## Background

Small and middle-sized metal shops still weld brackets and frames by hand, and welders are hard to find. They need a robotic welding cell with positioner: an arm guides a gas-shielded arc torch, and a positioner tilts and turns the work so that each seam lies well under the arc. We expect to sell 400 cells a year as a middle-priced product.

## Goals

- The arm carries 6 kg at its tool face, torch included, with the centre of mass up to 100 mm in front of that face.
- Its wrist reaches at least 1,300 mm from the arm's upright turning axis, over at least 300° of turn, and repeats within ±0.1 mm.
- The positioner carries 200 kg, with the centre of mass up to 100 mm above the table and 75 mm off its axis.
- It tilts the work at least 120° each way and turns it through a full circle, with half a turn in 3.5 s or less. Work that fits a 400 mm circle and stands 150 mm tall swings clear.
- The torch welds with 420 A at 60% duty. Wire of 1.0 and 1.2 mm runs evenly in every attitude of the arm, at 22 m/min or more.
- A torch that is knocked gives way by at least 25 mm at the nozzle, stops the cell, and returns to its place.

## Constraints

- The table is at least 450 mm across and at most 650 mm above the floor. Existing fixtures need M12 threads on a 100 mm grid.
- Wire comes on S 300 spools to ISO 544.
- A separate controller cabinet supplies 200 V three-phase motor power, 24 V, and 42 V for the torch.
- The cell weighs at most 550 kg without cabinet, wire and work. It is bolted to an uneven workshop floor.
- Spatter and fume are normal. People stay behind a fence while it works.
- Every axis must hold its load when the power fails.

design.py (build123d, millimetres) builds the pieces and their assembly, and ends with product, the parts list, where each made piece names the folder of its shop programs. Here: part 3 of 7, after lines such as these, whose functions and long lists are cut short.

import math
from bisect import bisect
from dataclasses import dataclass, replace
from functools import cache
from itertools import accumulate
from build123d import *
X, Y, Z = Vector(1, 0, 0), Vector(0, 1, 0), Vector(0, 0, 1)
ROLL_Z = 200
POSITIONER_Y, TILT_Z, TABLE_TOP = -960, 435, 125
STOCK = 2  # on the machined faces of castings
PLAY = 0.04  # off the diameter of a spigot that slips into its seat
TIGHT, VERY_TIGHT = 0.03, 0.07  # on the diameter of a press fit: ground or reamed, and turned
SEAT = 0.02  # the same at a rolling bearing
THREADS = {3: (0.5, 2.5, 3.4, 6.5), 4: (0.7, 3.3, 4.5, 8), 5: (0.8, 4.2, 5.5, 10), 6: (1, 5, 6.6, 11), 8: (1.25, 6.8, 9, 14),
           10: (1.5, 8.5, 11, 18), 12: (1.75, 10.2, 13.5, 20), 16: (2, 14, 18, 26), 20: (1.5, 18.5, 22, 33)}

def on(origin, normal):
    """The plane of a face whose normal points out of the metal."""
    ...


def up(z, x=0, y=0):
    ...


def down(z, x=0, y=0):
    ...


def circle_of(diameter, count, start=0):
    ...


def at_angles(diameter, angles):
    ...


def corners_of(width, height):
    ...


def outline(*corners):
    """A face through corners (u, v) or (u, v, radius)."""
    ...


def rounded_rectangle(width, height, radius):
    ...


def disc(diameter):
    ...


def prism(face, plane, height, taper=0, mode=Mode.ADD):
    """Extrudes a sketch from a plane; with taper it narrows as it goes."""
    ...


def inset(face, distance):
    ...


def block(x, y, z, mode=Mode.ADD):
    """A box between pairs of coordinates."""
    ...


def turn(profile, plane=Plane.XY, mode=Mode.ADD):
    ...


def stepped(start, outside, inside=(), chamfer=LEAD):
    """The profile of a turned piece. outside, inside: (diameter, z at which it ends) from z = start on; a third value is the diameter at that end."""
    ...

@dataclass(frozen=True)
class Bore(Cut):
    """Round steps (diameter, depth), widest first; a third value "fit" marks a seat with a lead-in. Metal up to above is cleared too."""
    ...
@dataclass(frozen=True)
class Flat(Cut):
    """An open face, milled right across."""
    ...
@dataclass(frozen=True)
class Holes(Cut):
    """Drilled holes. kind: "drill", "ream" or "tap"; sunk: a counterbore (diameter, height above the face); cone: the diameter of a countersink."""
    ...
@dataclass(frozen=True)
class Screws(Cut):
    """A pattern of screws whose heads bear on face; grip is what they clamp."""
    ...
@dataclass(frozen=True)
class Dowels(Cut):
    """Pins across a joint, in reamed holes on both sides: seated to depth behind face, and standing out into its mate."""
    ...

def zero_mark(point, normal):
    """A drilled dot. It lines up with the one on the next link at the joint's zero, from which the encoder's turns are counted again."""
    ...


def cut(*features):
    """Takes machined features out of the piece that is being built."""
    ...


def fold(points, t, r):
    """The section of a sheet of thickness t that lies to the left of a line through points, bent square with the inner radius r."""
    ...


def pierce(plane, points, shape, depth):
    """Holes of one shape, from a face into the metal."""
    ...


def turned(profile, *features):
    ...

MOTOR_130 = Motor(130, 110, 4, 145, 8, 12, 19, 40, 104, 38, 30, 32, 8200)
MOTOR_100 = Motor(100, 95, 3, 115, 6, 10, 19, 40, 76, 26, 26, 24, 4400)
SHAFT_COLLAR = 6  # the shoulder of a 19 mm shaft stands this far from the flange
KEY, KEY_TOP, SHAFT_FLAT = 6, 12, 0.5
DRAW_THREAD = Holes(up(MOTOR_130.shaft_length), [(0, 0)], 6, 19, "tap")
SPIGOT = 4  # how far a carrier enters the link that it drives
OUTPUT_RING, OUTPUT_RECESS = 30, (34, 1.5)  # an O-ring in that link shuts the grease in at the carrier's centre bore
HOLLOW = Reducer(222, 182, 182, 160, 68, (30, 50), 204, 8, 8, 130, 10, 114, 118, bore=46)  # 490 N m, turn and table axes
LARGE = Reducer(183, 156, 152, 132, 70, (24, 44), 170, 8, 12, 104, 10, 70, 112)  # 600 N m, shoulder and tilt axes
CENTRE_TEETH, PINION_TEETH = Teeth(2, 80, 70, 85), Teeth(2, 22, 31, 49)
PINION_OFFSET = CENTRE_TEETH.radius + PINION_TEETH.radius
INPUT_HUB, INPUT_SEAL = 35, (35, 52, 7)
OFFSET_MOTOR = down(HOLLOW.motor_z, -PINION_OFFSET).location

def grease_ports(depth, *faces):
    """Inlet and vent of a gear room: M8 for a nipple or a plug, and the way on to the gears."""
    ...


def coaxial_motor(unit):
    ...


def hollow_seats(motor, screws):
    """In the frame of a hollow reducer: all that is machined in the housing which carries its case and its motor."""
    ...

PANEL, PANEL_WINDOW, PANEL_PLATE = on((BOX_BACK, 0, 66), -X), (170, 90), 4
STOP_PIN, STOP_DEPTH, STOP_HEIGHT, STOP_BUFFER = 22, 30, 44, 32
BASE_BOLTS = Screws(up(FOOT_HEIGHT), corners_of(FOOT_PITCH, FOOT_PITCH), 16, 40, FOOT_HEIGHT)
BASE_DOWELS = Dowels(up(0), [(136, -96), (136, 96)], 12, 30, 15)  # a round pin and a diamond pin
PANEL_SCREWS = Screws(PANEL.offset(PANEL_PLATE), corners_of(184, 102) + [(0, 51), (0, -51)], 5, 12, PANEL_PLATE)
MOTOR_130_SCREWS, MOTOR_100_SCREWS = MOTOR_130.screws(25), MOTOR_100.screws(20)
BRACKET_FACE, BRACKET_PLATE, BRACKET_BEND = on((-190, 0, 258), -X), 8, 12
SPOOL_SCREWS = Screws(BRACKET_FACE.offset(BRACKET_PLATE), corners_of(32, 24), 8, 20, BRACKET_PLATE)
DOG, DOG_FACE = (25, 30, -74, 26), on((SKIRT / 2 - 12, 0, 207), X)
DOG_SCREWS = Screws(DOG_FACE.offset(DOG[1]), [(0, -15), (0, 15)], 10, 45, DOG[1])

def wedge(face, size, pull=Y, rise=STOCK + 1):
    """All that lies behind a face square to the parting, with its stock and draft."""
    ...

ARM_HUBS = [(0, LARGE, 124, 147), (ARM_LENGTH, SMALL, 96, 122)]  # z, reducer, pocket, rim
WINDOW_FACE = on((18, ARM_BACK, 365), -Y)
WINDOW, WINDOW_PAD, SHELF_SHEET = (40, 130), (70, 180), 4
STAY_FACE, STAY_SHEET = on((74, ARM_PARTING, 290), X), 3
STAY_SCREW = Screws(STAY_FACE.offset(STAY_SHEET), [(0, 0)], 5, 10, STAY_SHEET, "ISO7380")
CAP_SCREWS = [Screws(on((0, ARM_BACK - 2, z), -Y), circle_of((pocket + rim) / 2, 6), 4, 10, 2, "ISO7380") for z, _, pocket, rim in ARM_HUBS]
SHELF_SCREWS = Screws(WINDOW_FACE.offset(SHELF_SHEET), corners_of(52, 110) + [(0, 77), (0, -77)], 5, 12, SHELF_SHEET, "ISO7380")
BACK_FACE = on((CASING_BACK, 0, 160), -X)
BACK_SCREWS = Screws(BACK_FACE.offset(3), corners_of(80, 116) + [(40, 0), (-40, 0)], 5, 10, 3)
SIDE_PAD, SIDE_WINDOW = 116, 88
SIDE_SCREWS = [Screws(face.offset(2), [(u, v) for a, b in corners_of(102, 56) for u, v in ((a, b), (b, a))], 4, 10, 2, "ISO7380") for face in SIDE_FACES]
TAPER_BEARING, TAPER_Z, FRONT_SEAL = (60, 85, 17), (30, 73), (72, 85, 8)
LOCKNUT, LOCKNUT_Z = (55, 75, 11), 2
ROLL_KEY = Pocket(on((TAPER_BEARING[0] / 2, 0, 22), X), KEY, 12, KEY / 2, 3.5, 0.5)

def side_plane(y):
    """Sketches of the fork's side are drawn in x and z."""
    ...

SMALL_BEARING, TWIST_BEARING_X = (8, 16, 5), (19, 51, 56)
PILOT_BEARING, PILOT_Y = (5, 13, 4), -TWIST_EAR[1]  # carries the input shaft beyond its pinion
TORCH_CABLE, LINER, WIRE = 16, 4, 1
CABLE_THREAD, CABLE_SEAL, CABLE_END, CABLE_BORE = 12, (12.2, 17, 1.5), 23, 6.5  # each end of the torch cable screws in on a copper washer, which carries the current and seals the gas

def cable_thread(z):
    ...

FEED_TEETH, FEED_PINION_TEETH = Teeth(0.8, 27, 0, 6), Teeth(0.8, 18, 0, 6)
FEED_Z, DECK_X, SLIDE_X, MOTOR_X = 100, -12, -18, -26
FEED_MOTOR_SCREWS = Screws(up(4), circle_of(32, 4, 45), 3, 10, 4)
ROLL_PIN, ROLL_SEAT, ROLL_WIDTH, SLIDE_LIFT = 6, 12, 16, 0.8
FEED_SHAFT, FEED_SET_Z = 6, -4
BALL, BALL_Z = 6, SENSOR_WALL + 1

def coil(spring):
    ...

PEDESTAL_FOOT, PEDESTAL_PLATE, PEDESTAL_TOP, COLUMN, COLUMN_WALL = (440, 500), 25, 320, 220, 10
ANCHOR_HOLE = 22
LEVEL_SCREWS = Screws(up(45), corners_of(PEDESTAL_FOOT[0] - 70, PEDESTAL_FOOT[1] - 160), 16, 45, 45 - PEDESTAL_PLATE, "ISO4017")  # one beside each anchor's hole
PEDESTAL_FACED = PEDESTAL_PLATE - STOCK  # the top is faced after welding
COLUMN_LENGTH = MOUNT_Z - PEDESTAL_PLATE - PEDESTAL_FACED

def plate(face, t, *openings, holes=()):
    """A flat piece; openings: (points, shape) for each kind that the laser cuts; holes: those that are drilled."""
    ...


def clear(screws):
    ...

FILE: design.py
def box_tube(width, height, length, wall):
    with BuildPart() as tube:
        prism(rounded_rectangle(width, height, 2 * wall), Plane.XY, length)
        prism(rounded_rectangle(width - 2 * wall, height - 2 * wall, wall), Plane.XY, length, mode=Mode.SUBTRACT)
    return tube.part


def make_pedestal_column():
    return box_tube(COLUMN, COLUMN, COLUMN_LENGTH, COLUMN_WALL)


PEDESTAL_ISLAND, PEDESTAL_CLAMP_HOLES = 150, Holes(up(PEDESTAL_PLATE), corners_of(120, 120), 9, PEDESTAL_PLATE, through=True)  # the middle lies inside the base, and stays as rolled
PEDESTAL_RIM = (PEDESTAL_TOP - PEDESTAL_ISLAND) / 2 + 2
PEDESTAL_FLATS = [Flat(up(PEDESTAL_FACED, *point), *size) for point, size in zip(circle_of(PEDESTAL_ISLAND + PEDESTAL_RIM, 4), [(PEDESTAL_RIM, PEDESTAL_TOP + 4), (PEDESTAL_TOP + 4, PEDESTAL_RIM)] * 2)]
PEDESTAL_HOLES = [c.at(Pos(0, 0, PEDESTAL_FACED)) for c in (BASE_BOLTS.tapped(through=PEDESTAL_FACED), BASE_DOWELS.seats(through=PEDESTAL_FACED))]


def pedestal_top_blank(*cuts):
    return plate(rounded_rectangle(PEDESTAL_TOP, PEDESTAL_TOP, 24), PEDESTAL_PLATE, ([(0, 0)], disc(120)), holes=cuts)


def make_pedestal_top():
    """The base's face: four M16 on a square of 260, and two dowels of 12."""
    return pedestal_top_blank(PEDESTAL_CLAMP_HOLES, *PEDESTAL_FLATS, *PEDESTAL_HOLES)


# The panel
CONNECTOR_POINTS, CONNECTOR_CUTOUT, CONNECTOR_HOLES = [(-62, 0), (-16, 0)], (35, 65), corners_of(32, 83)
SOCKETS = {"signal": (20, (64, -24)), "current": (24, (62, 20)), "gas": (10, (76, -2))}
BATTERY_U, BATTERY_STANDOFF = 25, 20
BATTERY_BOARD, BATTERY_BOARD_HOLES = (36, 64), corners_of(28, 44)


def connector_screws(points):
    return Screws(up(PANEL_PLATE + 4), [(u + a, v + b) for u, v in points for a, b in CONNECTOR_HOLES], 4, 8, 4)


PANEL_CONNECTOR_SCREWS = connector_screws(CONNECTOR_POINTS)
BATTERY_SCREWS = Screws(up(PANEL_PLATE + 1.5), [(BATTERY_U, -33), (BATTERY_U, 33)], 4, 6, 1.5, "ISO7380")
BATTERY_POSTS = [(BATTERY_U + u, v) for u, v in BATTERY_BOARD_HOLES]
BATTERY_BOARD_PLACE = down(PANEL_PLATE - BATTERY_STANDOFF, BATTERY_U).location
BOARD, STANDOFF = 1.6, 4.2
BATTERY_BOARD_SCREWS = Screws(up(BOARD), BATTERY_BOARD_HOLES, 3, 6, BOARD)
PANEL_HOLES = [PANEL_CONNECTOR_SCREWS.tapped(through=PANEL_PLATE), BATTERY_SCREWS.tapped(through=PANEL_PLATE), Holes(up(PANEL_PLATE), BATTERY_POSTS, STANDOFF, PANEL_PLATE, "ream", True)]


def make_connector_plate():
    return plate(rounded_rectangle(200, 118, 6), PANEL_PLATE, clear(PANEL_SCREWS), (CONNECTOR_POINTS, rounded_rectangle(*CONNECTOR_CUTOUT, 3)), ([(BATTERY_U, 0)], rounded_rectangle(17, 54, 3)),
                 *[([point], disc(d + 0.4)) for d, point in SOCKETS.values()], holes=PANEL_HOLES)


def make_battery_cover():
    return plate(Pos(BATTERY_U, 0) * rounded_rectangle(23, 78, 4), 1.5, clear(BATTERY_SCREWS))


def make_battery_board():
    return plate(rounded_rectangle(*BATTERY_BOARD, 0), BOARD, (BATTERY_BOARD_HOLES, disc(3.2)))


DOG_HOLES = DOG_SCREWS.clearance().at(DOG_FACE.location.inverse())
STOP_PROFILE = stepped(-STOP_DEPTH, [(STOP_PIN + 0.05, STOP_HEIGHT)], chamfer=1)


def make_stop_dog():
    width, t, start, end = DOG
    return plate(Pos(0, (start + end) / 2) * rounded_rectangle(width, end - start, 0), t, holes=[DOG_HOLES])


def make_stop_pin():
    """Bears the drive's peak torque. At speed it bends and spares the castings, and is then driven out from below."""
    return turned(STOP_PROFILE)


# ---------------------------------------------------------------- covers of the arm and the elbow
GROMMET = 30
SHELF, SHELF_Y = 94, -94
VALVE_SCREWS = Screws(on((0, SHELF_Y - STAY_SHEET, 69), -Y), [(-20, 0), (20, 0)], 4, 12, SHELF_SHEET + STAY_SHEET)
SHELF_GROMMET = on((0, SHELF_Y, 28), Y)


def arm_cap(k):
    return plate(disc(ARM_HUBS[k][3]), 2, clear(CAP_SCREWS[k]), ([(0, 0)], disc(GROMMET)))


def make_shoulder_cap():
    return arm_cap(0)


def make_elbow_cap():
    return arm_cap(1)


def make_arm_shelf():
    """Closes the arm's window, and carries the gas valve and the welding cable."""
    (width, height), t = WINDOW_PAD, SHELF_SHEET
    with BuildPart() as shelf:
        prism(fold([(SHELF_Y, SHELF), (SHELF_Y, 0), (height / 2 - 2, 0)], t, t), Plane.YZ.offset(-width / 2), width)
        fillet(shelf.edges().filter_by(Axis.Z).group_by(Axis.Y)[-1], 22)
        fillet(shelf.edges().filter_by(Axis.Y).group_by(Axis.Z)[-1], 8)
        pierce(up(t), *clear(SHELF_SCREWS), t)
        pierce(VALVE_SCREWS.face, *clear(VALVE_SCREWS), VALVE_SCREWS.grip)
        pierce(SHELF_GROMMET.offset(t), [(0, 0)], disc(GROMMET), t)
    return shelf.part


STAY_BASE = up(WINDOW_FACE.origin.Z + SHELF_Y - STAY_SHEET)


def make_shelf_stay():
    """Braces the shelf from the arm's front."""
    (x, y, z), low, t = STAY_FACE.origin, STAY_BASE.origin.Z, STAY_SHEET
    valve = VALVE_SCREWS.at(WINDOW_FACE.location)
    out = valve.face.origin.Y
    with BuildPart() as stay:
        prism(fold([(x, z + 10), (x, low), (x + 16, low)], t, t), side_plane(y + 14), 28)
        prism(outline((x + 16, y + 14), (x + 36, y + 14, 8), (x + 36, out - 12, 8), (-12, out - 12, 8), (-12, out + 12, 8), (x + 16, out + 12, 8)), STAY_BASE, t)
        for screws in (STAY_SCREW, valve):
            pierce(screws.face, *clear(screws), t)
    return stay.part


def make_side_cover():
    return plate(rounded_rectangle(SIDE_PAD, SIDE_PAD, 29), 2, clear(SIDE_SCREWS[0]), ([(0, 0)], disc(GROMMET)))


BLOCK_PLACE = up(3, 0, BACK_FACE.origin.Z - ROLL_Z).location  # on the back cover
BLOCK_SCREWS = Screws(up(6), circle_of(42, 4, 45), 3, 10, 6)
BOX_PLACE, FEED_BOX = up(3, 81, 2).location, (70, 108, 60)
BOX_SCREWS = Screws(up(1), [(u, v) for u, v in corners_of(40, FEED_BOX[1] + 16)], 3, 5, 1, "ISO7380")
FEED_BOARD, FEED_BOARD_HOLES, FEED_STANDOFF = (60, 78), corners_of(50, 56), 12
FEED_BOARD_PLACE = BOX_PLACE * Pos(0, -11, FEED_STANDOFF - 3)
FEED_POSTS = [tuple((FEED_BOARD_PLACE * Pos(*p)).position)[:2] for p in FEED_BOARD_HOLES]
FEED_BOARD_SCREWS = Screws(up(BOARD), FEED_BOARD_HOLES, 3, 6, BOARD)
BOX_CABLE_HOLE, BOX_GROMMET = (81, 42), 18
HOOD_SIZE, HOOD_CENTRE, HOOD_WALL = (78, 64, 49), (-10, 3), 2  # the cover over the power block
HOOD_SCREWS = Screws(up(2.5), [(34, 11), (-20, 40)], 3, 5, 2.5, "ISO7380")
BACK_COVER_HOLES = [*[s.tapped(through=3).at(BLOCK_PLACE) for s in (BLOCK_SCREWS, HOOD_SCREWS)], BOX_SCREWS.tapped(through=3).at(BOX_PLACE), Holes(up(3), FEED_POSTS, STANDOFF, 3, "ream", True)]
BLOCK_THREAD, BLOCK_FLAT, BLOCK_BACK = (24, 1.5, -20, -11), 12.5, -40  # M24 x 1.5, from and to
BLOCK_INSULATOR = stepped(-12, [(33.8, 0), (50, 6)], [(BLOCK_THREAD[0] + 0.1, 6)])
POWER_BLOCK = stepped(BLOCK_BACK, [(21, BLOCK_THREAD[2]), (BLOCK_THREAD[0], BLOCK_THREAD[3]), (21.4, -8), (BLOCK_THREAD[0], 6), (28, 46)],
                      [(THREADS[CABLE_THREAD][1], BLOCK_BACK + 16), (CABLE_BORE, 18), (0, 46)])
LUG_SCREW, LUG_ANGLE = Screws(on((0, BLOCK_FLAT + 3, 28), Y), [(0, 0)], 8, 12, 3), 73
GAS_PORT = Holes(on((0, BLOCK_FLAT, 13), Y), [(0, 0)], 5, 10, "tap", True)
COUPLING_PORT = Holes(up(46), [(0, 0)], 8, 8, "tap")
LINER_SEAT = Holes(up(46), [(0, 0)], LINER, 28, through=True)
POWER_BLOCK_CUTS = [Flat(on((0, BLOCK_FLAT, 26), Y), 44, 42, 3), LUG_SCREW.tapped(), GAS_PORT]


def make_back_cover():
    shape = outline((-48, -68, 8), (119, -68, 8), (119, 76, 8), (-48, 76, 8))
    return plate(shape, 3, clear(BACK_SCREWS), ([tuple(BLOCK_PLACE.position)[:2]], disc(34)), ([BOX_CABLE_HOLE], disc(BOX_GROMMET)), holes=BACK_COVER_HOLES)


def make_feed_box():
    width, length, depth = FEED_BOX
    t, r, foot, side = 1, 1.5, 13, width / 2 - 2.5
    with BuildPart() as box:
        hat = [(-length / 2 - foot, 0), (t - length / 2, 0), (t - length / 2, depth - t), (length / 2 - t, depth - t), (length / 2 - t, 0), (length / 2 + foot, 0)]
        prism(fold(hat, t, r), Plane.YZ.offset(2 - side), 2 * side - 4)
        ends = [(t - width / 2, 1), (t - width / 2, depth - t), (width / 2 - t, depth - t), (width / 2 - t, 1)]
        prism(fold(ends, t, r), Plane.XZ.offset(4.5 - length / 2), length - 9)
        pierce(up(t), *clear(BOX_SCREWS), t)
        for way in (1, -1):
            pierce(on((way * width / 2, 0, depth / 2), X * way), [(0, 12 * k) for k in range(-2, 3)], rounded_rectangle(70, 3, 1.5), t)
    return box.part


def make_feed_board():
    return plate(rounded_rectangle(*FEED_BOARD, 0), BOARD, (FEED_BOARD_HOLES, disc(3.2)))


def make_block_insulator():
    return turned(BLOCK_INSULATOR, BLOCK_SCREWS.clearance())


def make_power_block():
    """Joins current, gas and wire to the torch cable."""
    return turned(POWER_BLOCK, *POWER_BLOCK_CUTS, LINER_SEAT, COUPLING_PORT, cable_thread(BLOCK_BACK))


def block_cover_skin():
    width, length, height = HOOD_SIZE
    with BuildPart() as skin:
        extrude(Pos(*HOOD_CENTRE) * rounded_rectangle(width, length, 8), height, taper=1)
        fillet(skin.edges().group_by(Axis.Z)[-1], 3)
        for (x, y), angle in zip(HOOD_SCREWS.points, (0, 90)):
            prism(Rot(0, 0, angle) * Pos(-7, 0) * rounded_rectangle(24, 10, 4.5), up(0, x, y), HOOD_SCREWS.grip, 2)
    return skin.part


def block_cover_notches():
    """For the welding cable and the gas hose."""
    (width, length, _), (u, v) = HOOD_SIZE, HOOD_CENTRE
    notch = lambda half, top: outline((-half - top / 16, 0), (half + top / 16, 0), (half, top, half - 0.5), (-half, top, half - 0.5))
    return [Solid.extrude(Plane.YZ.offset(u - width / 2 + 2 * HOOD_WALL) * (Pos(BLOCK_FLAT + 8.5, 0) * notch(9, 23.5)), -X * width),
            Solid.extrude(side_plane(v + length / 2 - 2 * HOOD_WALL) * notch(3.5, 16.5), Y * length)]


def make_block_cover():
    """Keeps fingers off the block, its lug and its gas fitting; cable and hose fill their notches."""
    (width, length, height), (u, v), t = HOOD_SIZE, HOOD_CENTRE, HOOD_WALL
    with BuildPart() as room:
        extrude(Pos(u, v) * rounded_rectangle(width - 2 * t, length - 2 * t, 8 - t), height - t, taper=1)
        fillet(room.edges().group_by(Axis.Z)[-1], 1)
    with BuildPart() as cover:
        add(block_cover_skin())
        add(room.part, mode=Mode.SUBTRACT)
        pierce(HOOD_SCREWS.face, *clear(HOOD_SCREWS), HOOD_SCREWS.grip)
        pierce(up(height), [(0, 0)], disc(17), t)
        add(block_cover_notches(), mode=Mode.SUBTRACT)
    return cover.part


# ---------------------------------------------------------------- spool holder, in the turret's frame
SPOOL, SPOOL_BORE, SPOOL_WIDTH = 300, 50.5, 103  # spool S 300 of ISO 544, with a drive hole of 10 at a radius of 44.5
SPOOL_DOWEL = Dowels(up(12), [(44.5, 0)], 8, 20, 6)
SPOOL_LEG_Y, SPOOL_X, SPOOL_Z = 44, -370, 430
SPOOL_AXIS = on((SPOOL_X, SPOOL_LEG_Y, SPOOL_Z), Y).location
OUTRIGGER_X, OUTRIGGER_Z, SENSOR_Y = -248, 256, 285
OUTRIGGER_SCREWS = Screws(on((OUTRIGGER_X - 46, SPOOL_LEG_Y + BRACKET_PLATE, OUTRIGGER_Z), Y), [(-10, 0), (10, 0)], 8, 16, BRACKET_PLATE)
SENSOR_BOX = on((OUTRIGGER_X, SENSOR_Y, OUTRIGGER_Z), X).location
SENSOR_BOX_SCREWS = Screws(down(-BRACKET_PLATE), [(-35, 0), (35, 0)], 6, 20, BRACKET_PLATE)
FUNNEL = on((OUTRIGGER_X - BRACKET_PLATE, 108, OUTRIGGER_Z + 12), -X)  # in the middle of the winding, where the wire leaves it; a conduit leads on to the sensor
FUNNEL_THREAD = Holes(FUNNEL, [(0, 0)], 12, BRACKET_PLATE, "tap", True)
HUB_BORE, DRAG_SEAT = 18, 62
SPOOL_AXLE = stepped(-28, [(12, -4), (9.4, 0), (44, 6), (HUB_BORE - 0.2, 72), (9.4, 76), (12, 108)])
AXLE_THREADS = [(12, 1.75, -28, -4), (12, 1.75, 76, 108)]
HUB_END = 12 + SPOOL_WIDTH
SPOOL_HUB = stepped(6, [(104, 12), (SPOOL_BORE - 0.5, HUB_END)], [(HUB_BORE, DRAG_SEAT), (32, HUB_END)])
SPOOL_CAP_SCREWS = Screws(up(HUB_END + 3), circle_of(41, 3), 4, 16, 3)
DRAG_SPRING = (3, 25, 4, 32, 24)  # centred on the axle; it brakes the hub, and keeps it on its collar while the turret swings


def make_spool_bracket():
    back, z, t = BRACKET_FACE.origin.X, BRACKET_FACE.origin.Z, BRACKET_PLATE
    low, high = z - 26, z + 26
    with BuildPart() as bracket:
        prism(fold([(back, -34), (back, SPOOL_LEG_Y), (back - 30, SPOOL_LEG_Y)], t, BRACKET_BEND), up(low), high - low)
        leg = outline((back - 30, low), (back - 30, high), (back - 40, high, 8), (SPOOL_X + 24, SPOOL_Z + 32, 20), (SPOOL_X - 36, SPOOL_Z + 32, 24), (OUTRIGGER_X - 80, low, 16))
        prism(leg, side_plane(SPOOL_LEG_Y), t)
        pierce(SPOOL_SCREWS.face, *clear(SPOOL_SCREWS), t)
        pierce(Plane(SPOOL_AXIS), [(0, 0)], disc(12.5), t)
        cut(OUTRIGGER_SCREWS.tapped(through=t))
    return bracket.part


def make_outrigger():
    with BuildPart() as arm:
        prism(fold([(OUTRIGGER_X - 70, SPOOL_LEG_Y), (OUTRIGGER_X, SPOOL_LEG_Y), (OUTRIGGER_X, SENSOR_Y + 50)], BRACKET_PLATE, BRACKET_BEND), up(OUTRIGGER_Z - 24), 48)
        pierce(OUTRIGGER_SCREWS.face, *clear(OUTRIGGER_SCREWS), BRACKET_PLATE)
        pierce(SENSOR_BOX_SCREWS.at(SENSOR_BOX).face, *clear(SENSOR_BOX_SCREWS), BRACKET_PLATE)
        cut(FUNNEL_THREAD)
    return arm.part


def make_spool_axle():
    return turned(SPOOL_AXLE)


def make_spool_hub():
    return turned(SPOOL_HUB, SPOOL_CAP_SCREWS.tapped(), SPOOL_DOWEL.seats(through=SPOOL_DOWEL.depth))


def make_spool_cap():
    return plate(disc(84), 3, clear(SPOOL_CAP_SCREWS), ([(0, 0)], disc(30)))


def make_drag_spring():
    return coil(DRAG_SPRING)


# ---------------------------------------------------------------- positioner: the origin lies on the tilt axis x, under the table's centre
# The stands lie beyond the table's corners, and the beam low and behind its sweep, so that it tilts 135 degrees each way
STAND_IN, STAND_PLATE, STAND_HEAD, STAND_FACED, TILT_RANGE = 284, 25, 100, 1, 135
POSITIONER_FOOT, FOOT_PLATE, FOOT_Y = (700, 480), 20, 70
BEAM, BEAM_WALL, BEAM_Y = (120, 80), 6, 225

POSITIONER_ANCHORS = [(u, v - FOOT_Y - 10) for u, v in corners_of(2 * STAND_IN - 100, 250)]
FOOT_SCREWS = replace(LEVEL_SCREWS, points=[(u, v - FOOT_Y - 10) for u, v in corners_of(2 * STAND_IN - 100, 160)], grip=LEVEL_SCREWS.length - FOOT_PLATE)  # they level it as the pedestal's do
STAND_LOW, STAND_HEEL, STAND_TOE = FOOT_PLATE - TILT_Z, 295, -150
STAND_WAIST = (-STAND_HEAD, -30, STAND_HEAD), (-45, -140, 120), (-45, -300, 120)
STAND_FRONTS = {1: [(-STAND_HEAD, -300, 150)], -1: STAND_WAIST}
STAND_FACES = {way: on((way * STAND_IN, 0, 0), X * way).location * Rot(0, 0, 90 - 90 * way) for way in (1, -1)}  # the inner faces; y is up
STAND_CLAMP_HOLES = Holes(up(STAND_PLATE), [(u, v - 160) for u, v in corners_of(140, 60)], 9, STAND_PLATE, through=True)
# The reducer lies inside the drive stand on a spacer, and the motor outside it on its adapter; both are centred in one bore
SPACER_END = LARGE.flange[1] + 16
STAND_WEB = STAND_PLATE - 2 * STAND_FACED
ADAPTER_SEAT, ADAPTER_FLANGE, ADAPTER_D = SPACER_END + STAND_WEB, 17, 190
ADAPTER_RING_Z = ADAPTER_SEAT - 5
TILT_UNIT = on((STAND_IN + STAND_FACED - SPACER_END, 0, 0), X).location
TILT_MOTOR = TILT_UNIT * coaxial_motor(LARGE) * Rot(0, 0, 90)
TILT_CASE_SCREWS = replace(LARGE.case_screws(55), grip=SPACER_END - LARGE.flange[0])
TILT_SPACER = stepped(LARGE.flange[1], [(LARGE.outside, SPACER_END)], [(LARGE.pilot + 0.2, SPACER_END)])
TILT_SPACER_HOLES = Holes(down(LARGE.flange[1]), TILT_CASE_SCREWS.points, THREADS[8][2], SPACER_END - LARGE.flange[1], through=True)
TILT_ADAPTER_SCREWS = Screws(up(ADAPTER_SEAT + ADAPTER_FLANGE), circle_of(LARGE.case_circle, LARGE.case_count), 8, 35, ADAPTER_FLANGE)
TILT_ADAPTER = stepped(ADAPTER_RING_Z - 5, [(LARGE.pilot - 2 * PLAY, ADAPTER_RING_Z - 1.3), (LARGE.pilot - 3, ADAPTER_RING_Z + 1.3), (LARGE.pilot - 2 * PLAY, ADAPTER_SEAT), (ADAPTER_D + 8, ADAPTER_SEAT + 4),
                                            (ADAPTER_D, ADAPTER_SEAT + ADAPTER_FLANGE), (156.5, LARGE.motor_z)],
                       [(120, ADAPTER_SEAT + 13), (INPUT_HUB + 5, LARGE.motor_z - SHAFT_COLLAR - 1 - INPUT_SEAL[2]), (INPUT_SEAL[1], LARGE.motor_z - 5), (MOTOR_130.pilot, LARGE.motor_z)])
ADAPTER_PORTS = grease_ports(37, *[on((u, v, ADAPTER_SEAT + 9.5), (u, v, 0)) for u, v in at_angles(ADAPTER_D, (105, 285))])
TILT_ADAPTER_HOLES = [*ADAPTER_PORTS, TILT_ADAPTER_SCREWS.clearance(), MOTOR_130_SCREWS.tapped().at(coaxial_motor(LARGE))]
CRADLE_HALF, CRADLE_WIDTH, CRADLE_LOW, CRADLE_TOP, CRADLE_BOSS, CRADLE_ROOM = 180, 268, -100, 88, 188, 168
# A plate on the hub is wider than the reducer, so that the cradle is bolted and dowelled to it from outside
CRADLE_END, DRIVE_PLATE = CRADLE_HALF - STOCK, (256, 140, 18)
PLATE_BACK = CRADLE_END - TILT_UNIT.position.X
HUB_BACK = PLATE_BACK + DRIVE_PLATE[2]
HUB_SCREWS, TILT_DOWELS = LARGE.output_screws(50, 7 - HUB_BACK), LARGE.dowels(50)
CRADLE_ROW = 113
CRADLE_SCREWS = Screws(up(PLATE_BACK + 8), [(way * CRADLE_ROW, v) for way in (1, -1) for v in (-50, 0, 50)], 10, 25, 8)
CRADLE_DOWELS = Dowels(up(PLATE_BACK), [(way * CRADLE_ROW, 25) for way in (1, -1)], 10, 30, 12)
DRIVE_HUB = stepped(PLATE_BACK - SPIGOT, [(60 - PLAY, HUB_BACK), (148, SPIGOT)], [(0, -OUTPUT_RECESS[1]), (OUTPUT_RECESS[0], 0), (LARGE.carrier, SPIGOT)])
DRIVE_HUB_HOLES = [Holes(up(0), HUB_SCREWS.points, THREADS[10][2], -HUB_BACK, through=True), TILT_DOWELS.mates(through=-HUB_BACK)]
DRIVE_PLATE_CUTS = [
    *[Flat(face, DRIVE_PLATE[0] + 4, DRIVE_PLATE[1] + 4) for face in (up(HUB_BACK), down(PLATE_BACK))], Bore(up(HUB_BACK), [(60, DRIVE_PLATE[2] + 0.5, "fit")], 0.1),
    CRADLE_SCREWS.clearance(sunk=DRIVE_PLATE[2] - CRADLE_SCREWS.grip), HUB_SCREWS.clearance(sunk=-PLATE_BACK - HUB_SCREWS.grip, depth=HUB_SCREWS.grip + HUB_BACK),
    CRADLE_DOWELS.mates(through=DRIVE_PLATE[2]), Holes(up(HUB_BACK), TILT_DOWELS.points, TILT_DOWELS.d, DRIVE_PLATE[2], "ream", True),
]
DRIVE_PLATE_MARK = zero_mark((0, DRIVE_PLATE[1] / 2, HUB_BACK - 6), Y)
# The idler's bearing aligns itself and slides in its housing, which is tightened where the trunnion puts it, up to 2 off: what welding warps loads no bearing
IDLER = on((-CRADLE_BOSS, 0, 0), -X).location
IDLER_BEARING, IDLER_BEARING_Z, IDLER_WASHER, IDLER_BORE = (60, 110, 28), 44, (8.4, 21, 4), 40  # the cradle's cables run through the trunnion
IDLER_SCREWS = Screws(up(10), circle_of(85, 6), 8, 20, 10)
IDLER_TRUNNION = stepped(-SPIGOT, [(60 - PLAY, 0), (102, 10), (70, IDLER_BEARING_Z), (IDLER_BEARING[0] + SEAT, IDLER_BEARING_Z + IDLER_BEARING[2])], [(IDLER_BORE, IDLER_BEARING_Z + IDLER_BEARING[2])])
IDLER_DRUM, IDLER_LENGTH = 198, 84
IDLER_HOUSING = stepped(-IDLER_LENGTH, [(IDLER_DRUM - 16, 8 - IDLER_LENGTH, IDLER_DRUM), (IDLER_DRUM, 0)], [(104, CRADLE_BOSS + IDLER_BEARING_Z - STAND_IN - 4), (IDLER_BEARING[1], 0)])
IDLER_HOUSING_SCREWS = Screws(up(STAND_PLATE + IDLER_WASHER[2]), circle_of(170, 6), 8, 45, STAND_PLATE + IDLER_WASHER[2])
IDLER_CAP, IDLER_CAP_SHEET = 144, 2
IDLER_CAP_SCREWS = Screws(up(STAND_PLATE + IDLER_CAP_SHEET), circle_of(131, 4, 45), 4, 10, IDLER_CAP_SHEET, "ISO7380")
BEAM_Z, STAND_WAY = STAND_LOW + BEAM[1] / 2, 40
BELLY_SHEET, BELLY_GROMMET = 2, (-40, 0)
OUTLET = on((-STAND_IN - STAND_PLATE, 40, -175), -Y).location  # the connector bracket's face
OUTLET_SCREWS = Screws(on((-PANEL_PLATE, 0, -34), -X), [(-30, 0), (30, 0)], 6, 12, PANEL_PLATE)
OUTLET_CONNECTOR, OUTLET_SOCKET = (-38, 20), (-38, -46)
OUTLET_CONNECTOR_SCREWS = connector_screws([OUTLET_CONNECTOR]).at(Pos(0, 0, -PANEL_PLATE))
WAIST_ENDS = [Vector(-y, z, STAND_PLATE / 2) for y, z, _ in STAND_WAIST[:2]]
STAND_SCREW = Screws(on((WAIST_ENDS[0] + WAIST_ENDS[1]) / 2, (WAIST_ENDS[0] - WAIST_ENDS[1]).cross(Z)), [(0, 0)], 6, 10, 0, "ISO7380")  # shuts the thread for a clip of the controller's cable
STAND_OPENINGS = {1: LARGE.pilot - 6, -1: IDLER_BEARING[1] + 6}
STAND_CUTS = [Bore(down(0), [(2 * STAND_HEAD + 4, STAND_FACED), (LARGE.pilot, STAND_PLATE + 0.5, "fit")], 0.1), Bore(up(STAND_PLATE), [(2 * STAND_HEAD + 4, STAND_FACED)], 0.1)]
STAND_THREADS = [screws.tapped(through=STAND_WEB).at(STAND_FACES[1].inverse() * TILT_UNIT) for screws in (TILT_CASE_SCREWS, TILT_ADAPTER_SCREWS)]
STAND_HOLES = {1: [STAND_CLAMP_HOLES, zero_mark((0, STAND_HEAD, 8), Y)],
               -1: [Holes(up(STAND_PLATE), IDLER_HOUSING_SCREWS.points, 12, STAND_PLATE, through=True), IDLER_CAP_SCREWS.tapped(), OUTLET_SCREWS.tapped().at(STAND_FACES[-1].inverse() * OUTLET), STAND_SCREW.tapped()]}
TABLE, TABLE_PLATE, TABLE_GRID, INSULATION = 520, 20, 100, 4
TABLE_UNIT = down(TABLE_TOP - TABLE_PLATE - INSULATION).location * Rot(0, 0, 180)  # the table's drive
TABLE_MOTOR = TABLE_UNIT * OFFSET_MOTOR
TABLE_SCREWS = replace(HOLLOW.output_screws(30, 14.5), kind="ISO7380")  # their heads lie 4 under the top, shut in by plugs
TABLE_PINS = HOLLOW.dowels(26)  # of glass laminate
TABLE_PLACE = Pos(0, 0, TABLE_TOP - TABLE_PLATE)
TABLE_INSULATOR = stepped(-INSULATION - 8, [(59.6, -INSULATION), (176, SPIGOT)], [(HOLLOW.bore, 0), (HOLLOW.carrier, SPIGOT)])
TABLE_INSULATOR_HOLES = [Holes(down(-INSULATION), TABLE_SCREWS.points, THREADS[10][2], INSULATION, through=True), TABLE_PINS.mates(through=INSULATION)]
TABLE_WASHER, TABLE_SINK = (10.5, 30, 2.5), 34
SCREW_BUSH = stepped(0, [(TABLE_SINK - 1, 2), (13.8, 8)], [(10.4, 8)], 0.3)
EARTH_RING, EARTH_SCREWS = (232, 320, 6), Screws(down(-6), circle_of(304, 8, 22.5), 6, 16, 6, "ISO7380")
TABLE_THREADS = Holes(up(TABLE_PLATE), [(TABLE_GRID * i, TABLE_GRID * j) for i in range(-2, 3) for j in range(-2, 3) if 0 < abs(i) + abs(j) < 4], 12, TABLE_PLATE, "tap", True)
TABLE_SINKS = Bore(up(TABLE_PLATE), [(TABLE_SINK, TABLE_PLATE + INSULATION - TABLE_SCREWS.grip + TABLE_WASHER[2] + 2)], 0.1, TABLE_SCREWS.points)
TABLE_HOLES = Holes(up(TABLE_PLATE), TABLE_SCREWS.points, 14, TABLE_PLATE, through=True)
TABLE_DOWELS = Holes(up(TABLE_PLATE), corners_of(300, 300), 8, TABLE_PLATE, "ream", True)
TABLE_OUTLINE = outline(*[(*p, 30) for p in circle_of(TABLE / math.cos(math.pi / 8), 8, 22.5)])
SETTING_POINT = (-173, 0)  # a pin through the table into the cradle finds the table's zero
TABLE_FITS = [TABLE_DOWELS, Holes(up(TABLE_PLATE), [SETTING_POINT], 6, TABLE_PLATE, "ream", True), Holes(down(0), TABLE_PINS.points, TABLE_PINS.d, TABLE_PINS.mates().depth - INSULATION, "ream")]
# The fixture: two blocks in the grid stop the work, and two toggle clamps hold it down
STOP_BLOCK, STOP_BLOCK_FOOT, STOP_BLOCK_PLATE = (70, 150), (140, 20), 25
STOP_BLOCK_PLACES = [Pos(-TABLE_GRID, TABLE_GRID / 2, TABLE_PLATE) * Rot(0, 0, 90), Pos(TABLE_GRID / 2, 2 * TABLE_GRID, TABLE_PLATE)]
STOP_BLOCK_SCREWS = Screws(up(STOP_BLOCK_FOOT[1]), [(-TABLE_GRID / 2, 0), (TABLE_GRID / 2, 0)], 12, 35, STOP_BLOCK_FOOT[1])
COUPON, COUPON_CORNER = (200, 300, 6), (STOP_BLOCK_PLATE / 2 - TABLE_GRID, 2 * TABLE_GRID - STOP_BLOCK_PLATE / 2)  # the work under the arc
CLAMP_X, CLAMP_PITCH = -120, 255
CLAMP_PLACES = [Pos(CLAMP_X, COUPON_CORNER[1] + (way * CLAMP_PITCH - COUPON[1]) / 2, TABLE_PLATE) for way in (-1, 1)]
CLAMP_SCREWS = Screws(up(3), corners_of(32, 45), 8, 16, 3)
CLAMP_THREADS = [CLAMP_SCREWS.tapped(through=TABLE_PLATE).at(place) for place in CLAMP_PLACES]
TABLE_CUTS = [TABLE_THREADS, *CLAMP_THREADS, TABLE_SINKS, TABLE_HOLES, *TABLE_FITS, EARTH_SCREWS.tapped()]
# Four brushes of copper graphite share the 420 A: 28 A on a square centimetre, pressed with 15 N each
BRUSH_D, BRUSH_LEAD, BRUSH_FACE, BRUSH_POINTS, BRUSH_SEAT = 22, 8, up(47), at_angles(266, (147, 169, 191, 213)), -6
BRUSH_TOP, BRUSH_SPRING = TABLE_PLACE.position.Z - EARTH_RING[2] - BRUSH_FACE.origin.Z, (1.2, 18, 6, 46, 26)
BRUSH_HOLDER = stepped(-12, [(BRUSH_D + 4 + TIGHT, 0), (BRUSH_D + 8, BRUSH_TOP - 8)], [(BRUSH_LEAD + 3, BRUSH_SEAT), (BRUSH_D + 0.2, BRUSH_TOP - 8)])
BRUSH = stepped(BRUSH_SEAT + BRUSH_SPRING[4], [(BRUSH_D, BRUSH_TOP)])
BELLY_SCREWS = Screws(down(CRADLE_LOW - BELLY_SHEET), corners_of(2 * CRADLE_HALF - 14, 160) + [(0, 127), (0, -127)], 5, 12, BELLY_SHEET, "ISO7380")
CRADLE_CLAMP_HOLES = Holes(up(49), corners_of(280, 190), 6.6, 13, through=True)
CRADLE_END_HOLES = [Holes(on((way * (CRADLE_HALF + 1), 0, 0), X * way), corners_of(180, 120), 6.6, CRADLE_HALF + 2 - CRADLE_ROOM, through=True) for way in (1, -1)]
CRADLE_PORTS = grease_ports(14, down(1, 0, 70), down(1, 0, -70))
LIFTING_PLUG, LIFTING_HEAD = Screws(on((0, -CRADLE_WIDTH / 2, 42.5), -Y), [(0, 0)], 10, 20, 0, "ISO10642"), 22.4
CRADLE_HOLES = [*CRADLE_PORTS, replace(LIFTING_PLUG.tapped(), above=0.5, cone=LIFTING_HEAD)]
CRADLE_CUTS = [
    *[c.at(TABLE_UNIT) for c in hollow_seats(MOTOR_100, MOTOR_100_SCREWS)],
    Bore(BRUSH_FACE, [(BRUSH_D + 10, 0), (BRUSH_D + 4, 16, "fit")], points=BRUSH_POINTS), Holes(up(CRADLE_TOP), [SETTING_POINT], 6, 10, "ream"),
    Flat(down(CRADLE_LOW), 2 * CRADLE_HALF + 10, CRADLE_WIDTH + 10), BELLY_SCREWS.tapped(),
    Flat(on((CRADLE_END, 0, -6), X), CRADLE_WIDTH + 16, 200, 5), Bore(on((CRADLE_END, 0, 0), X), [(60, SPIGOT + 0.5, "fit")], 0.1),
    Bore(Plane(IDLER), [(154, 0), (60, SPIGOT + 0.5, "fit")], 4),
    CRADLE_SCREWS.tapped().at(TILT_UNIT), CRADLE_DOWELS.seats().at(TILT_UNIT),
    IDLER_SCREWS.tapped().at(IDLER),
]


def make_positioner_foot():
    return plate(rounded_rectangle(*POSITIONER_FOOT, 20), FOOT_PLATE, (POSITIONER_ANCHORS, disc(ANCHOR_HOLE)), holes=[FOOT_SCREWS.tapped(through=FOOT_PLATE)])


def make_beam():
    return box_tube(*BEAM, 2 * STAND_IN, BEAM_WALL)


def stand_blank(way):
    r, shoulder = STAND_HEAD, STAND_LOW + BEAM[1] + 10
    side = [(r, r, r), (-r, r, r), *STAND_FRONTS[way], (STAND_TOE, STAND_LOW), (STAND_HEEL, STAND_LOW), (STAND_HEEL, shoulder, 20), (r, shoulder, 120)]
    return plate(outline(*[(way * y, *rest) for y, *rest in side]), STAND_PLATE, ([(0, 0)], disc(STAND_OPENINGS[way])), ([(way * BEAM_Y, BEAM_Z)], disc(STAND_WAY)))


def stand(way, *cuts):
    with BuildPart() as piece:
        add(stand_blank(way))
        cut(*STAND_HOLES[way], *cuts)
    return piece.part


def make_drive_stand():
    return stand(1, *STAND_CUTS, *STAND_THREADS)


def make_idler_stand():
    return stand(-1)


@cache
def cradle_shell():
    with BuildPart() as cradle:
        for height in (CRADLE_TOP, CRADLE_LOW - STOCK):
            prism(rounded_rectangle(2 * CRADLE_HALF + 2, CRADLE_WIDTH + 2, 20), Plane.XY, height, 1)
        fillet(cradle.edges().group_by(Axis.Z)[-1], 4)
        add(Solid.make_cylinder(74, 30, on((-CRADLE_ROOM, 0, 0), -X)) & wedge(Plane(IDLER), 80, Z, STOCK + 1.5))
    return cradle.part


@cache
def cradle_cores():
    room, face = rounded_rectangle(2 * CRADLE_ROOM, CRADLE_WIDTH - 26, 14), TABLE_UNIT.position.Z - HOLLOW.flange[1] + STOCK
    seat, gears, motor = HOLLOW.pilot / 2 - 3, CENTRE_TEETH.tip / 2, TABLE_MOTOR.position.Z - STOCK
    corners = [Solid.extrude(Pos(CRADLE_ROOM, way * (CRADLE_ROW + 8), -64) * rounded_rectangle(44, 40, 6), Z * 128) for way in (1, -1)]
    bosses = [*corners, Solid.make_cylinder(10, 30, LIFTING_PLUG.face.offset(-30))]
    with BuildPart() as upper:
        prism(room, up(49), CRADLE_TOP + 25 - 49)
        add(bosses, mode=Mode.SUBTRACT)
        turn([(seat, 48), (116, 48), (114, face), (seat, face)], mode=Mode.SUBTRACT)
        turn([(0, face + 1), (seat, face + 1), (seat, face - 19), (gears, face - 19), (gears, face - 37), (0, face - 37)])
    with BuildPart() as lower:
        prism(room, up(CRADLE_LOW - 25), 36 - CRADLE_LOW + 25)
        add(bosses, mode=Mode.SUBTRACT)
        turn([(0, -11), (48, -11, 4), (52, 4, 4), (95, 4, 6), (99, 22, 4), (115, 22, 4), (116, 37), (0, 37)], mode=Mode.SUBTRACT)
        turn([(0, motor), (70, motor, 3), (72, 37), (0, 37)], up(0, PINION_OFFSET), Mode.SUBTRACT)
        prism(disc(IDLER_BORE), Plane(IDLER).offset(25), -50)
    return upper.part, lower.part


def make_cradle():
    with BuildPart() as cradle:
        add(cradle_shell())
        add(list(cradle_cores()), mode=Mode.SUBTRACT)
        cut(CRADLE_CLAMP_HOLES, *CRADLE_END_HOLES, *CRADLE_HOLES, *CRADLE_CUTS)
    return cradle.part


def make_belly_plate():
    return plate(rounded_rectangle(2 * CRADLE_HALF, CRADLE_WIDTH - 2, 18), BELLY_SHEET, clear(BELLY_SCREWS), ([(PINION_OFFSET - 8, 0)], rounded_rectangle(124, 108, 8)),
                 ([BELLY_GROMMET], disc(GROMMET)))


def make_tilt_spacer():
    return turned(TILT_SPACER, TILT_SPACER_HOLES)


def make_tilt_adapter():
    return turned(TILT_ADAPTER, *TILT_ADAPTER_HOLES)


def make_drive_hub():
    return turned(DRIVE_HUB, *DRIVE_HUB_HOLES)


def drive_plate_blank(*cuts):
    with BuildPart() as blank:
        prism(rounded_rectangle(*DRIVE_PLATE[:2], 10), up(PLATE_BACK - 1), DRIVE_PLATE[2] + 2)
        pierce(up(HUB_BACK + 1), [(0, 0)], disc(54), DRIVE_PLATE[2] + 2)
        cut(*cuts)
    return blank.part


def make_drive_plate():
    return drive_plate_blank(*DRIVE_PLATE_CUTS, DRIVE_PLATE_MARK)


def make_idler_trunnion():
    return turned(IDLER_TRUNNION, IDLER_SCREWS.clearance())


def make_idler_housing():
    return turned(IDLER_HOUSING, IDLER_HOUSING_SCREWS.tapped())


def make_idler_cap():
    return plate(disc(IDLER_CAP), IDLER_CAP_SHEET, clear(IDLER_CAP_SCREWS), ([(0, 0)], disc(STAND_WAY)))


def make_outlet_bracket():
    t = PANEL_PLATE
    with BuildPart() as bracket:
        prism(fold([(0, -50), (0, 0), (-68, 0)], t, t), Plane.XZ.offset(-70), 140)
        pierce(OUTLET_SCREWS.face, *clear(OUTLET_SCREWS), t)
        pierce(Plane.XY, [OUTLET_CONNECTOR], rounded_rectangle(*CONNECTOR_CUTOUT, 3), t)
        pierce(Plane.XY, [OUTLET_SOCKET], disc(SOCKETS["current"][0] + 0.4), t)
        cut(OUTLET_CONNECTOR_SCREWS.tapped(through=t))
    return bracket.part


def make_table():
    """An octagon with M12 holes on a grid."""
    return plate(TABLE_OUTLINE, TABLE_PLATE, ([(0, 0)], disc(60)), holes=TABLE_CUTS)


STOP_BLOCK_FACE = Plane.XZ.offset(-STOP_BLOCK_PLATE / 2)
STOP_BLOCK_CUTS = [Flat(down(0), STOP_BLOCK_FOOT[0] + 4, STOP_BLOCK_PLATE + 4), STOP_BLOCK_SCREWS.clearance()]


def stop_block_blank(*cuts):
    (width, height), (length, foot) = STOP_BLOCK, STOP_BLOCK_FOOT
    half = [(length / 2, -1), (length / 2, foot, 3), (width / 2, foot, 4), (width / 2, height, 8)]
    with BuildPart() as blank:
        prism(outline(*half, *[(-u, *rest) for u, *rest in half[::-1]]), STOP_BLOCK_FACE, STOP_BLOCK_PLATE)
        pierce(STOP_BLOCK_FACE.offset(STOP_BLOCK_PLATE), [(0, height - 95), (0, height - 40)], disc(28), STOP_BLOCK_PLATE)
        cut(*cuts)
    return blank.part


def make_stop_block():
    return stop_block_blank(*STOP_BLOCK_CUTS)


def make_table_insulator():
    return turned(TABLE_INSULATOR, *TABLE_INSULATOR_HOLES)


def make_screw_bush():
    return turned(SCREW_BUSH)


def make_earth_ring():
    return plate(disc(EARTH_RING[1]), EARTH_RING[2], ([(0, 0)], disc(EARTH_RING[0])), clear(EARTH_SCREWS))


def make_brush_holder():
    return turned(BRUSH_HOLDER)


def make_earth_brush():
    return turned(BRUSH)


def make_brush_spring():
    return coil(BRUSH_SPRING)


# ---------------------------------------------------------------- standard parts
HEADS = {"ISO4762": {3: (5.5, 3), 4: (7, 4), 5: (8.5, 5), 6: (10, 6), 8: (13, 8), 10: (16, 10), 12: (18, 12), 16: (24, 16)},
         "ISO7380": {3: (5.7, 1.65), 4: (7.6, 2.2), 5: (9.5, 2.75), 6: (10.5, 3.3), 10: (17.5, 5.5)}, "ISO10642": {10: (LIFTING_HEAD, 0)}}
RUNNING = 0.05  # between the rings of a bearing, and the parts of a unit
DIAMOND_PLAY = 0.12  # off the lands of a diamond pin
CORD = 2


def hexagon(across):
    return outline(*circle_of(across / math.cos(math.pi / 6), 6))


def ring(bore, outside, width, chamfer=0.3):
    return turned(stepped(0, [(outside, width)], [(bore, width)], chamfer))


@cache
def make_screw(kind, d, length):
    across, high = HEADS[kind][d]
    crown = [(across / 2, 0.9 * high), (0.45 * across, high)] if kind == "ISO4762" else [(across / 2, 0.2 * high), (0.38 * across, 0.7 * high), (0.22 * across, high)]
    head = [(d / 2, 0), (across / 2, 0), *crown] if high else [(d / 2, (d - across) / 2), (across / 2, 0)]
    with BuildPart() as screw:
        turn([(0, -length), (0.4 * d, -length), (d / 2, 0.1 * d - length), *head, (0, high)])
        pierce(up(high), [(0, 0)], hexagon((0.8 if kind == "ISO4762" else 0.6) * d), 0.55 * high or 0.44 * d)
    return screw.part


@cache
def make_set_screw(d, length):
    with BuildPart() as screw:
        turn([(0, -length), (0.38 * d, -length), (d / 2, 0.12 * d - length), (d / 2, 0), (0, 0)])
        pierce(up(0), [(0, 0)], hexagon(d / 2), 0.4 * length)
    return screw.part


SHOULDER_THREAD = 6


@cache
def make_shoulder_screw(length):
    with BuildPart() as screw:
        turn(stepped(-SHOULDER_THREAD, [(4, 0), (ROLL_PIN - 0.02, length + RUNNING), (10, length + 4)], chamfer=0.3))
        pierce(up(length + 4), [(0, 0)], hexagon(3), 2.5)
    return screw.part


@cache
def make_nut(d, across, height, collar=0):
    with BuildPart() as nut:
        prism(hexagon(across), Plane.XY, height)
        if collar:
            turn([(0, height), (0.47 * across, height), (0.4 * across, height + collar), (0, height + collar)])
        prism(disc(d), Plane.XY, height + collar, mode=Mode.SUBTRACT)
    return nut.part


@cache
def make_washer(bore, outside, t):
    return ring(bore, outside, t, 0)


@cache
def make_dowel(d, length):
    return turned(stepped(0, [(d, length)], chamfer=0.1 * d))


@cache
def make_diamond_pin(d, length, seated):
    """Its end is relieved toward y and bears only along x: a pilot or a round pin centres the link, and this pin only clocks it."""
    with BuildPart() as pin:
        turn(stepped(0, [(d + TIGHT, seated), (d - DIAMOND_PLAY, length)], chamfer=0.1 * d))
        prism(rounded_rectangle(2 * d, 2 * d, 0) - outline((0.75 * d, 0), (0, 0.4 * d), (-0.75 * d, 0), (0, -0.4 * d)), up(seated), length, mode=Mode.SUBTRACT)
    return pin.part


@cache
def make_ball():
    return Solid.make_sphere(BALL / 2)


@cache
def make_o_ring(bore):
    return Solid.make_torus((bore + CORD) / 2, CORD / 2)


@cache
def make_seal(size):
    """A rotary lip seal; the lip looks toward +z."""
    r, outside, width, s = size[0] / 2 - 0.2, size[1] / 2, size[2], min(size[2] / 7, 1)
    return turned([(r + 1.5 * s, 0), (outside - 0.4, 0), (outside, 0.4), (outside, width), (outside - 2 * s, width), (outside - 2 * s, 2 * s), (r + 3 * s, 2 * s), (r + 2.5 * s, width - s),
                   (r + 0.8 * s, width - s), (r, width - 2.5 * s)])


def race(size):
    """The diameter at which the rings of a bearing part."""
    return {SMALL_BEARING: 10.6, PILOT_BEARING: 7.6}.get(size, (size[0] + size[1]) / 2 - 1)


@cache
def make_inner_ring(size):
    return ring(size[0], race(size), size[2])


@cache
def make_outer_ring(size):
    return ring(race(size) + 2 * RUNNING, size[1], size[2])


def idler_race(play):
    return Solid.make_sphere(48 + play, up(IDLER_BEARING[2] / 2))


def make_idler_inner_ring():
    with BuildPart() as inner:
        add(ring(*IDLER_BEARING))
        add(idler_race(0), mode=Mode.INTERSECT)
    return inner.part


def make_idler_outer_ring():
    with BuildPart() as outer:
        add(ring(*IDLER_BEARING))
        add(idler_race(RUNNING), mode=Mode.SUBTRACT)
    return outer.part


@cache
def make_taper_cone():
    bore, _, width = TAPER_BEARING
    return turned(stepped(0, [(77, width, 70)], [(bore, width)]))


@cache
def make_taper_cup():
    _, outside, width = TAPER_BEARING
    return turned(stepped(0, [(outside, width)], [(77 + 2 * RUNNING, width, 70 + 2 * RUNNING)]))


def make_locknut():
    with BuildPart() as nut:
        turn(stepped(0, [(LOCKNUT[1], 8), (LOCKNUT[1], LOCKNUT[2], 67)], [(LOCKNUT[0], LOCKNUT[2])]))
        with PolarLocations(LOCKNUT[1] / 2, 4):
            Box(6, 7, 2 * LOCKNUT[2], mode=Mode.SUBTRACT)
    return nut.part


def make_key():
    return plate(rounded_rectangle(ROLL_KEY.width, ROLL_KEY.height, ROLL_KEY.radius), KEY)


@cache
def make_grommet(t, d=GROMMET):
    return turned(stepped(-2, [(d + 1, 0, d + 4), (d, t), (d + 6, t + 3)], [(d - 5, t + 3)], 1))


def make_table_plug():
    top = TABLE_PLATE + INSULATION - TABLE_SCREWS.grip - 1
    return turned(stepped(0, [(TABLE_SINK, top)], [(18, top - 2.5), (0, top)]))


def make_levelling_screw():
    with BuildPart() as screw:
        turn(stepped(-LEVEL_SCREWS.length, [(LEVEL_SCREWS.d, 0)]))
        prism(hexagon(24), Plane.XY, 10)
    return screw.part


# ---------------------------------------------------------------- servo motors
MOTOR_KEYS = {19: (KEY, KEY_TOP), 14: (5, 9)}  # by shaft: width, and height over the axis


def motor_outline(motor):
    """Square, with the corners cut away behind the screws."""
    a = motor.frame / 2
    b = (motor.bolt_circle - HEADS["ISO4762"][motor.screw][0] - 1) / math.sqrt(2) - a
    return outline(*[(u * i, v * j, motor.frame / 20) for i, j in ((1, 1), (-1, 1), (-1, -1), (1, -1)) for u, v in ((a, b), (b, a))[::i * j]])


def motor_plug(motor, k):
    if motor.angled:
        return prism(Pos(-1, 0) * rounded_rectangle(motor.plug + 2, 10, 2), motor.plugs[k], -12)
    r = motor.frame / 10 + 1 - 2 * k * (motor.frame > 60)
    turn([(0, -motor.plug - 2), (r, -motor.plug - 2), (r, -0.35 * motor.plug), (0.7 * r, -0.25 * motor.plug), (0.6 * r, 0), (0, 0)], motor.plugs[k])


@cache
def make_stator(motor):
    with BuildPart() as stator:
        prism(rounded_rectangle(motor.frame, motor.frame, 0) & disc(motor.across), down(0), motor.flange)
        prism(motor_outline(motor), down(0), motor.stator)
        turn(stepped(0, [(motor.pilot - PLAY, motor.pilot_height)]))
        motor_plug(motor, 0)
        turn(stepped(-motor.stator, [(0.55 * motor.frame, -2 * motor.flange), (motor.shaft + 3 + RUNNING, motor.pilot_height)], chamfer=0), mode=Mode.SUBTRACT)
        cut(motor.screws(0).clearance())
    return stator.part


@cache
def make_brake(motor):
    back = -motor.stator - motor.brake
    with BuildPart() as brake:
        prism(inset(motor_outline(motor), 0.5), down(-motor.stator), motor.brake)
        turn(stepped(back, [(motor.shaft + RUNNING, back + 4), (0.7 * motor.frame, back + 10), (motor.shaft + RUNNING, -motor.stator)], chamfer=0), mode=Mode.SUBTRACT)
    return brake.part


@cache
def make_encoder(motor):
    r, front = 0.4 * motor.frame, motor.encoder - motor.length
    with BuildPart() as encoder:
        turn([(0, -motor.length), (r, -motor.length, motor.frame / 25), (r, front), (r - 3, front), (r - 3, 3 - motor.length), (0, 3 - motor.length)])
        motor_plug(motor, 1)
    return encoder.part


@cache
def make_rotor(motor):
    """Code disc, brake disc, magnets and shaft."""
    back, collar = -motor.stator - motor.brake, SHAFT_COLLAR if motor.shaft == 19 else motor.pilot_height
    with BuildPart() as rotor:
        turn(stepped(back - 10, [(0.5 * motor.frame, back - 8), (motor.shaft, back + 4.2), (0.66 * motor.frame, back + 9.8), (motor.shaft, RUNNING - motor.stator),
                                 (0.55 * motor.frame - 1, -2 * motor.flange - RUNNING), (motor.shaft + 3, collar), (motor.shaft - 0.02, motor.shaft_length)], chamfer=0.4))
        if motor.shaft in MOTOR_KEYS:
            width, top = MOTOR_KEYS[motor.shaft]
            prism(rounded_rectangle(width, motor.shaft_length - collar - 4, width / 2), on((top, 0, (collar + motor.shaft_length) / 2), X), -width)
        else:
            block((motor.shaft / 2 - SHAFT_FLAT, motor.shaft), (-5, 5), (collar + 2, motor.shaft_length), Mode.SUBTRACT)
        if motor.shaft == 19:
            cut(DRAW_THREAD)
    return rotor.part


FEED_MOTOR_D, FEED_MOTOR_LENGTH, FEED_SHAFT_END = 43, 66, DECK_X - MOTOR_X + FEED_PINION_TEETH.end
FEED_PLUG = down(-FEED_MOTOR_LENGTH - 6, 0, 12)


def make_feed_motor():
    with BuildPart() as motor:
        turn(stepped(-FEED_MOTOR_LENGTH, [(FEED_MOTOR_D + 1, -46), (FEED_MOTOR_D - 2, -24), (FEED_MOTOR_D, 0), (22 - PLAY, 2)], [(0, -10), (FEED_SHAFT + RUNNING, 2)], 1))
        prism(rounded_rectangle(14, 10, 2), FEED_PLUG, -9)
        cut(FEED_MOTOR_SCREWS.tapped())
    return motor.part


def make_feed_motor_shaft():
    with BuildPart() as shaft:
        turn(stepped(-9.9, [(FEED_SHAFT, FEED_SHAFT_END)], chamfer=0.3))
        block((FEED_SHAFT / 2 - SHAFT_FLAT, FEED_SHAFT), (-3, 3), (4, FEED_SHAFT_END), Mode.SUBTRACT)
    return shaft.part


# ---------------------------------------------------------------- cycloidal reducers
OUTPUT_FLANGE, HOLD_FLANGE, PLANETS, THROW, LOBES = 20, (-29, -20), (-19, -9), 1, 39  # hold flange and planets from the rear face
CRANK, ECCENTRIC, POST, SUN = 8, 16, 14, 16
INPUT_END = LARGE.motor_z - LARGE.length + 22
DRAW_WASHER = (6.7, 11, 1)  # its rubber lip keeps the grease out of the gear's bore, whose keyway leads past the seal to the motor
INPUT_DRAW_SCREW = Screws(up(INPUT_END + DRAW_WASHER[2]), [(0, 0)], 6, 40, INPUT_END + DRAW_WASHER[2] - MOTOR_130.shaft_length)


def disc_height(unit):
    return (unit.length + HOLD_FLANGE[0] - OUTPUT_FLANGE) / 2


def sun(unit):
    return unit.bore + 23 if unit.bore else SUN


def output_threads(unit):
    return unit.output_screws(0, 0).tapped(through=OUTPUT_FLANGE)
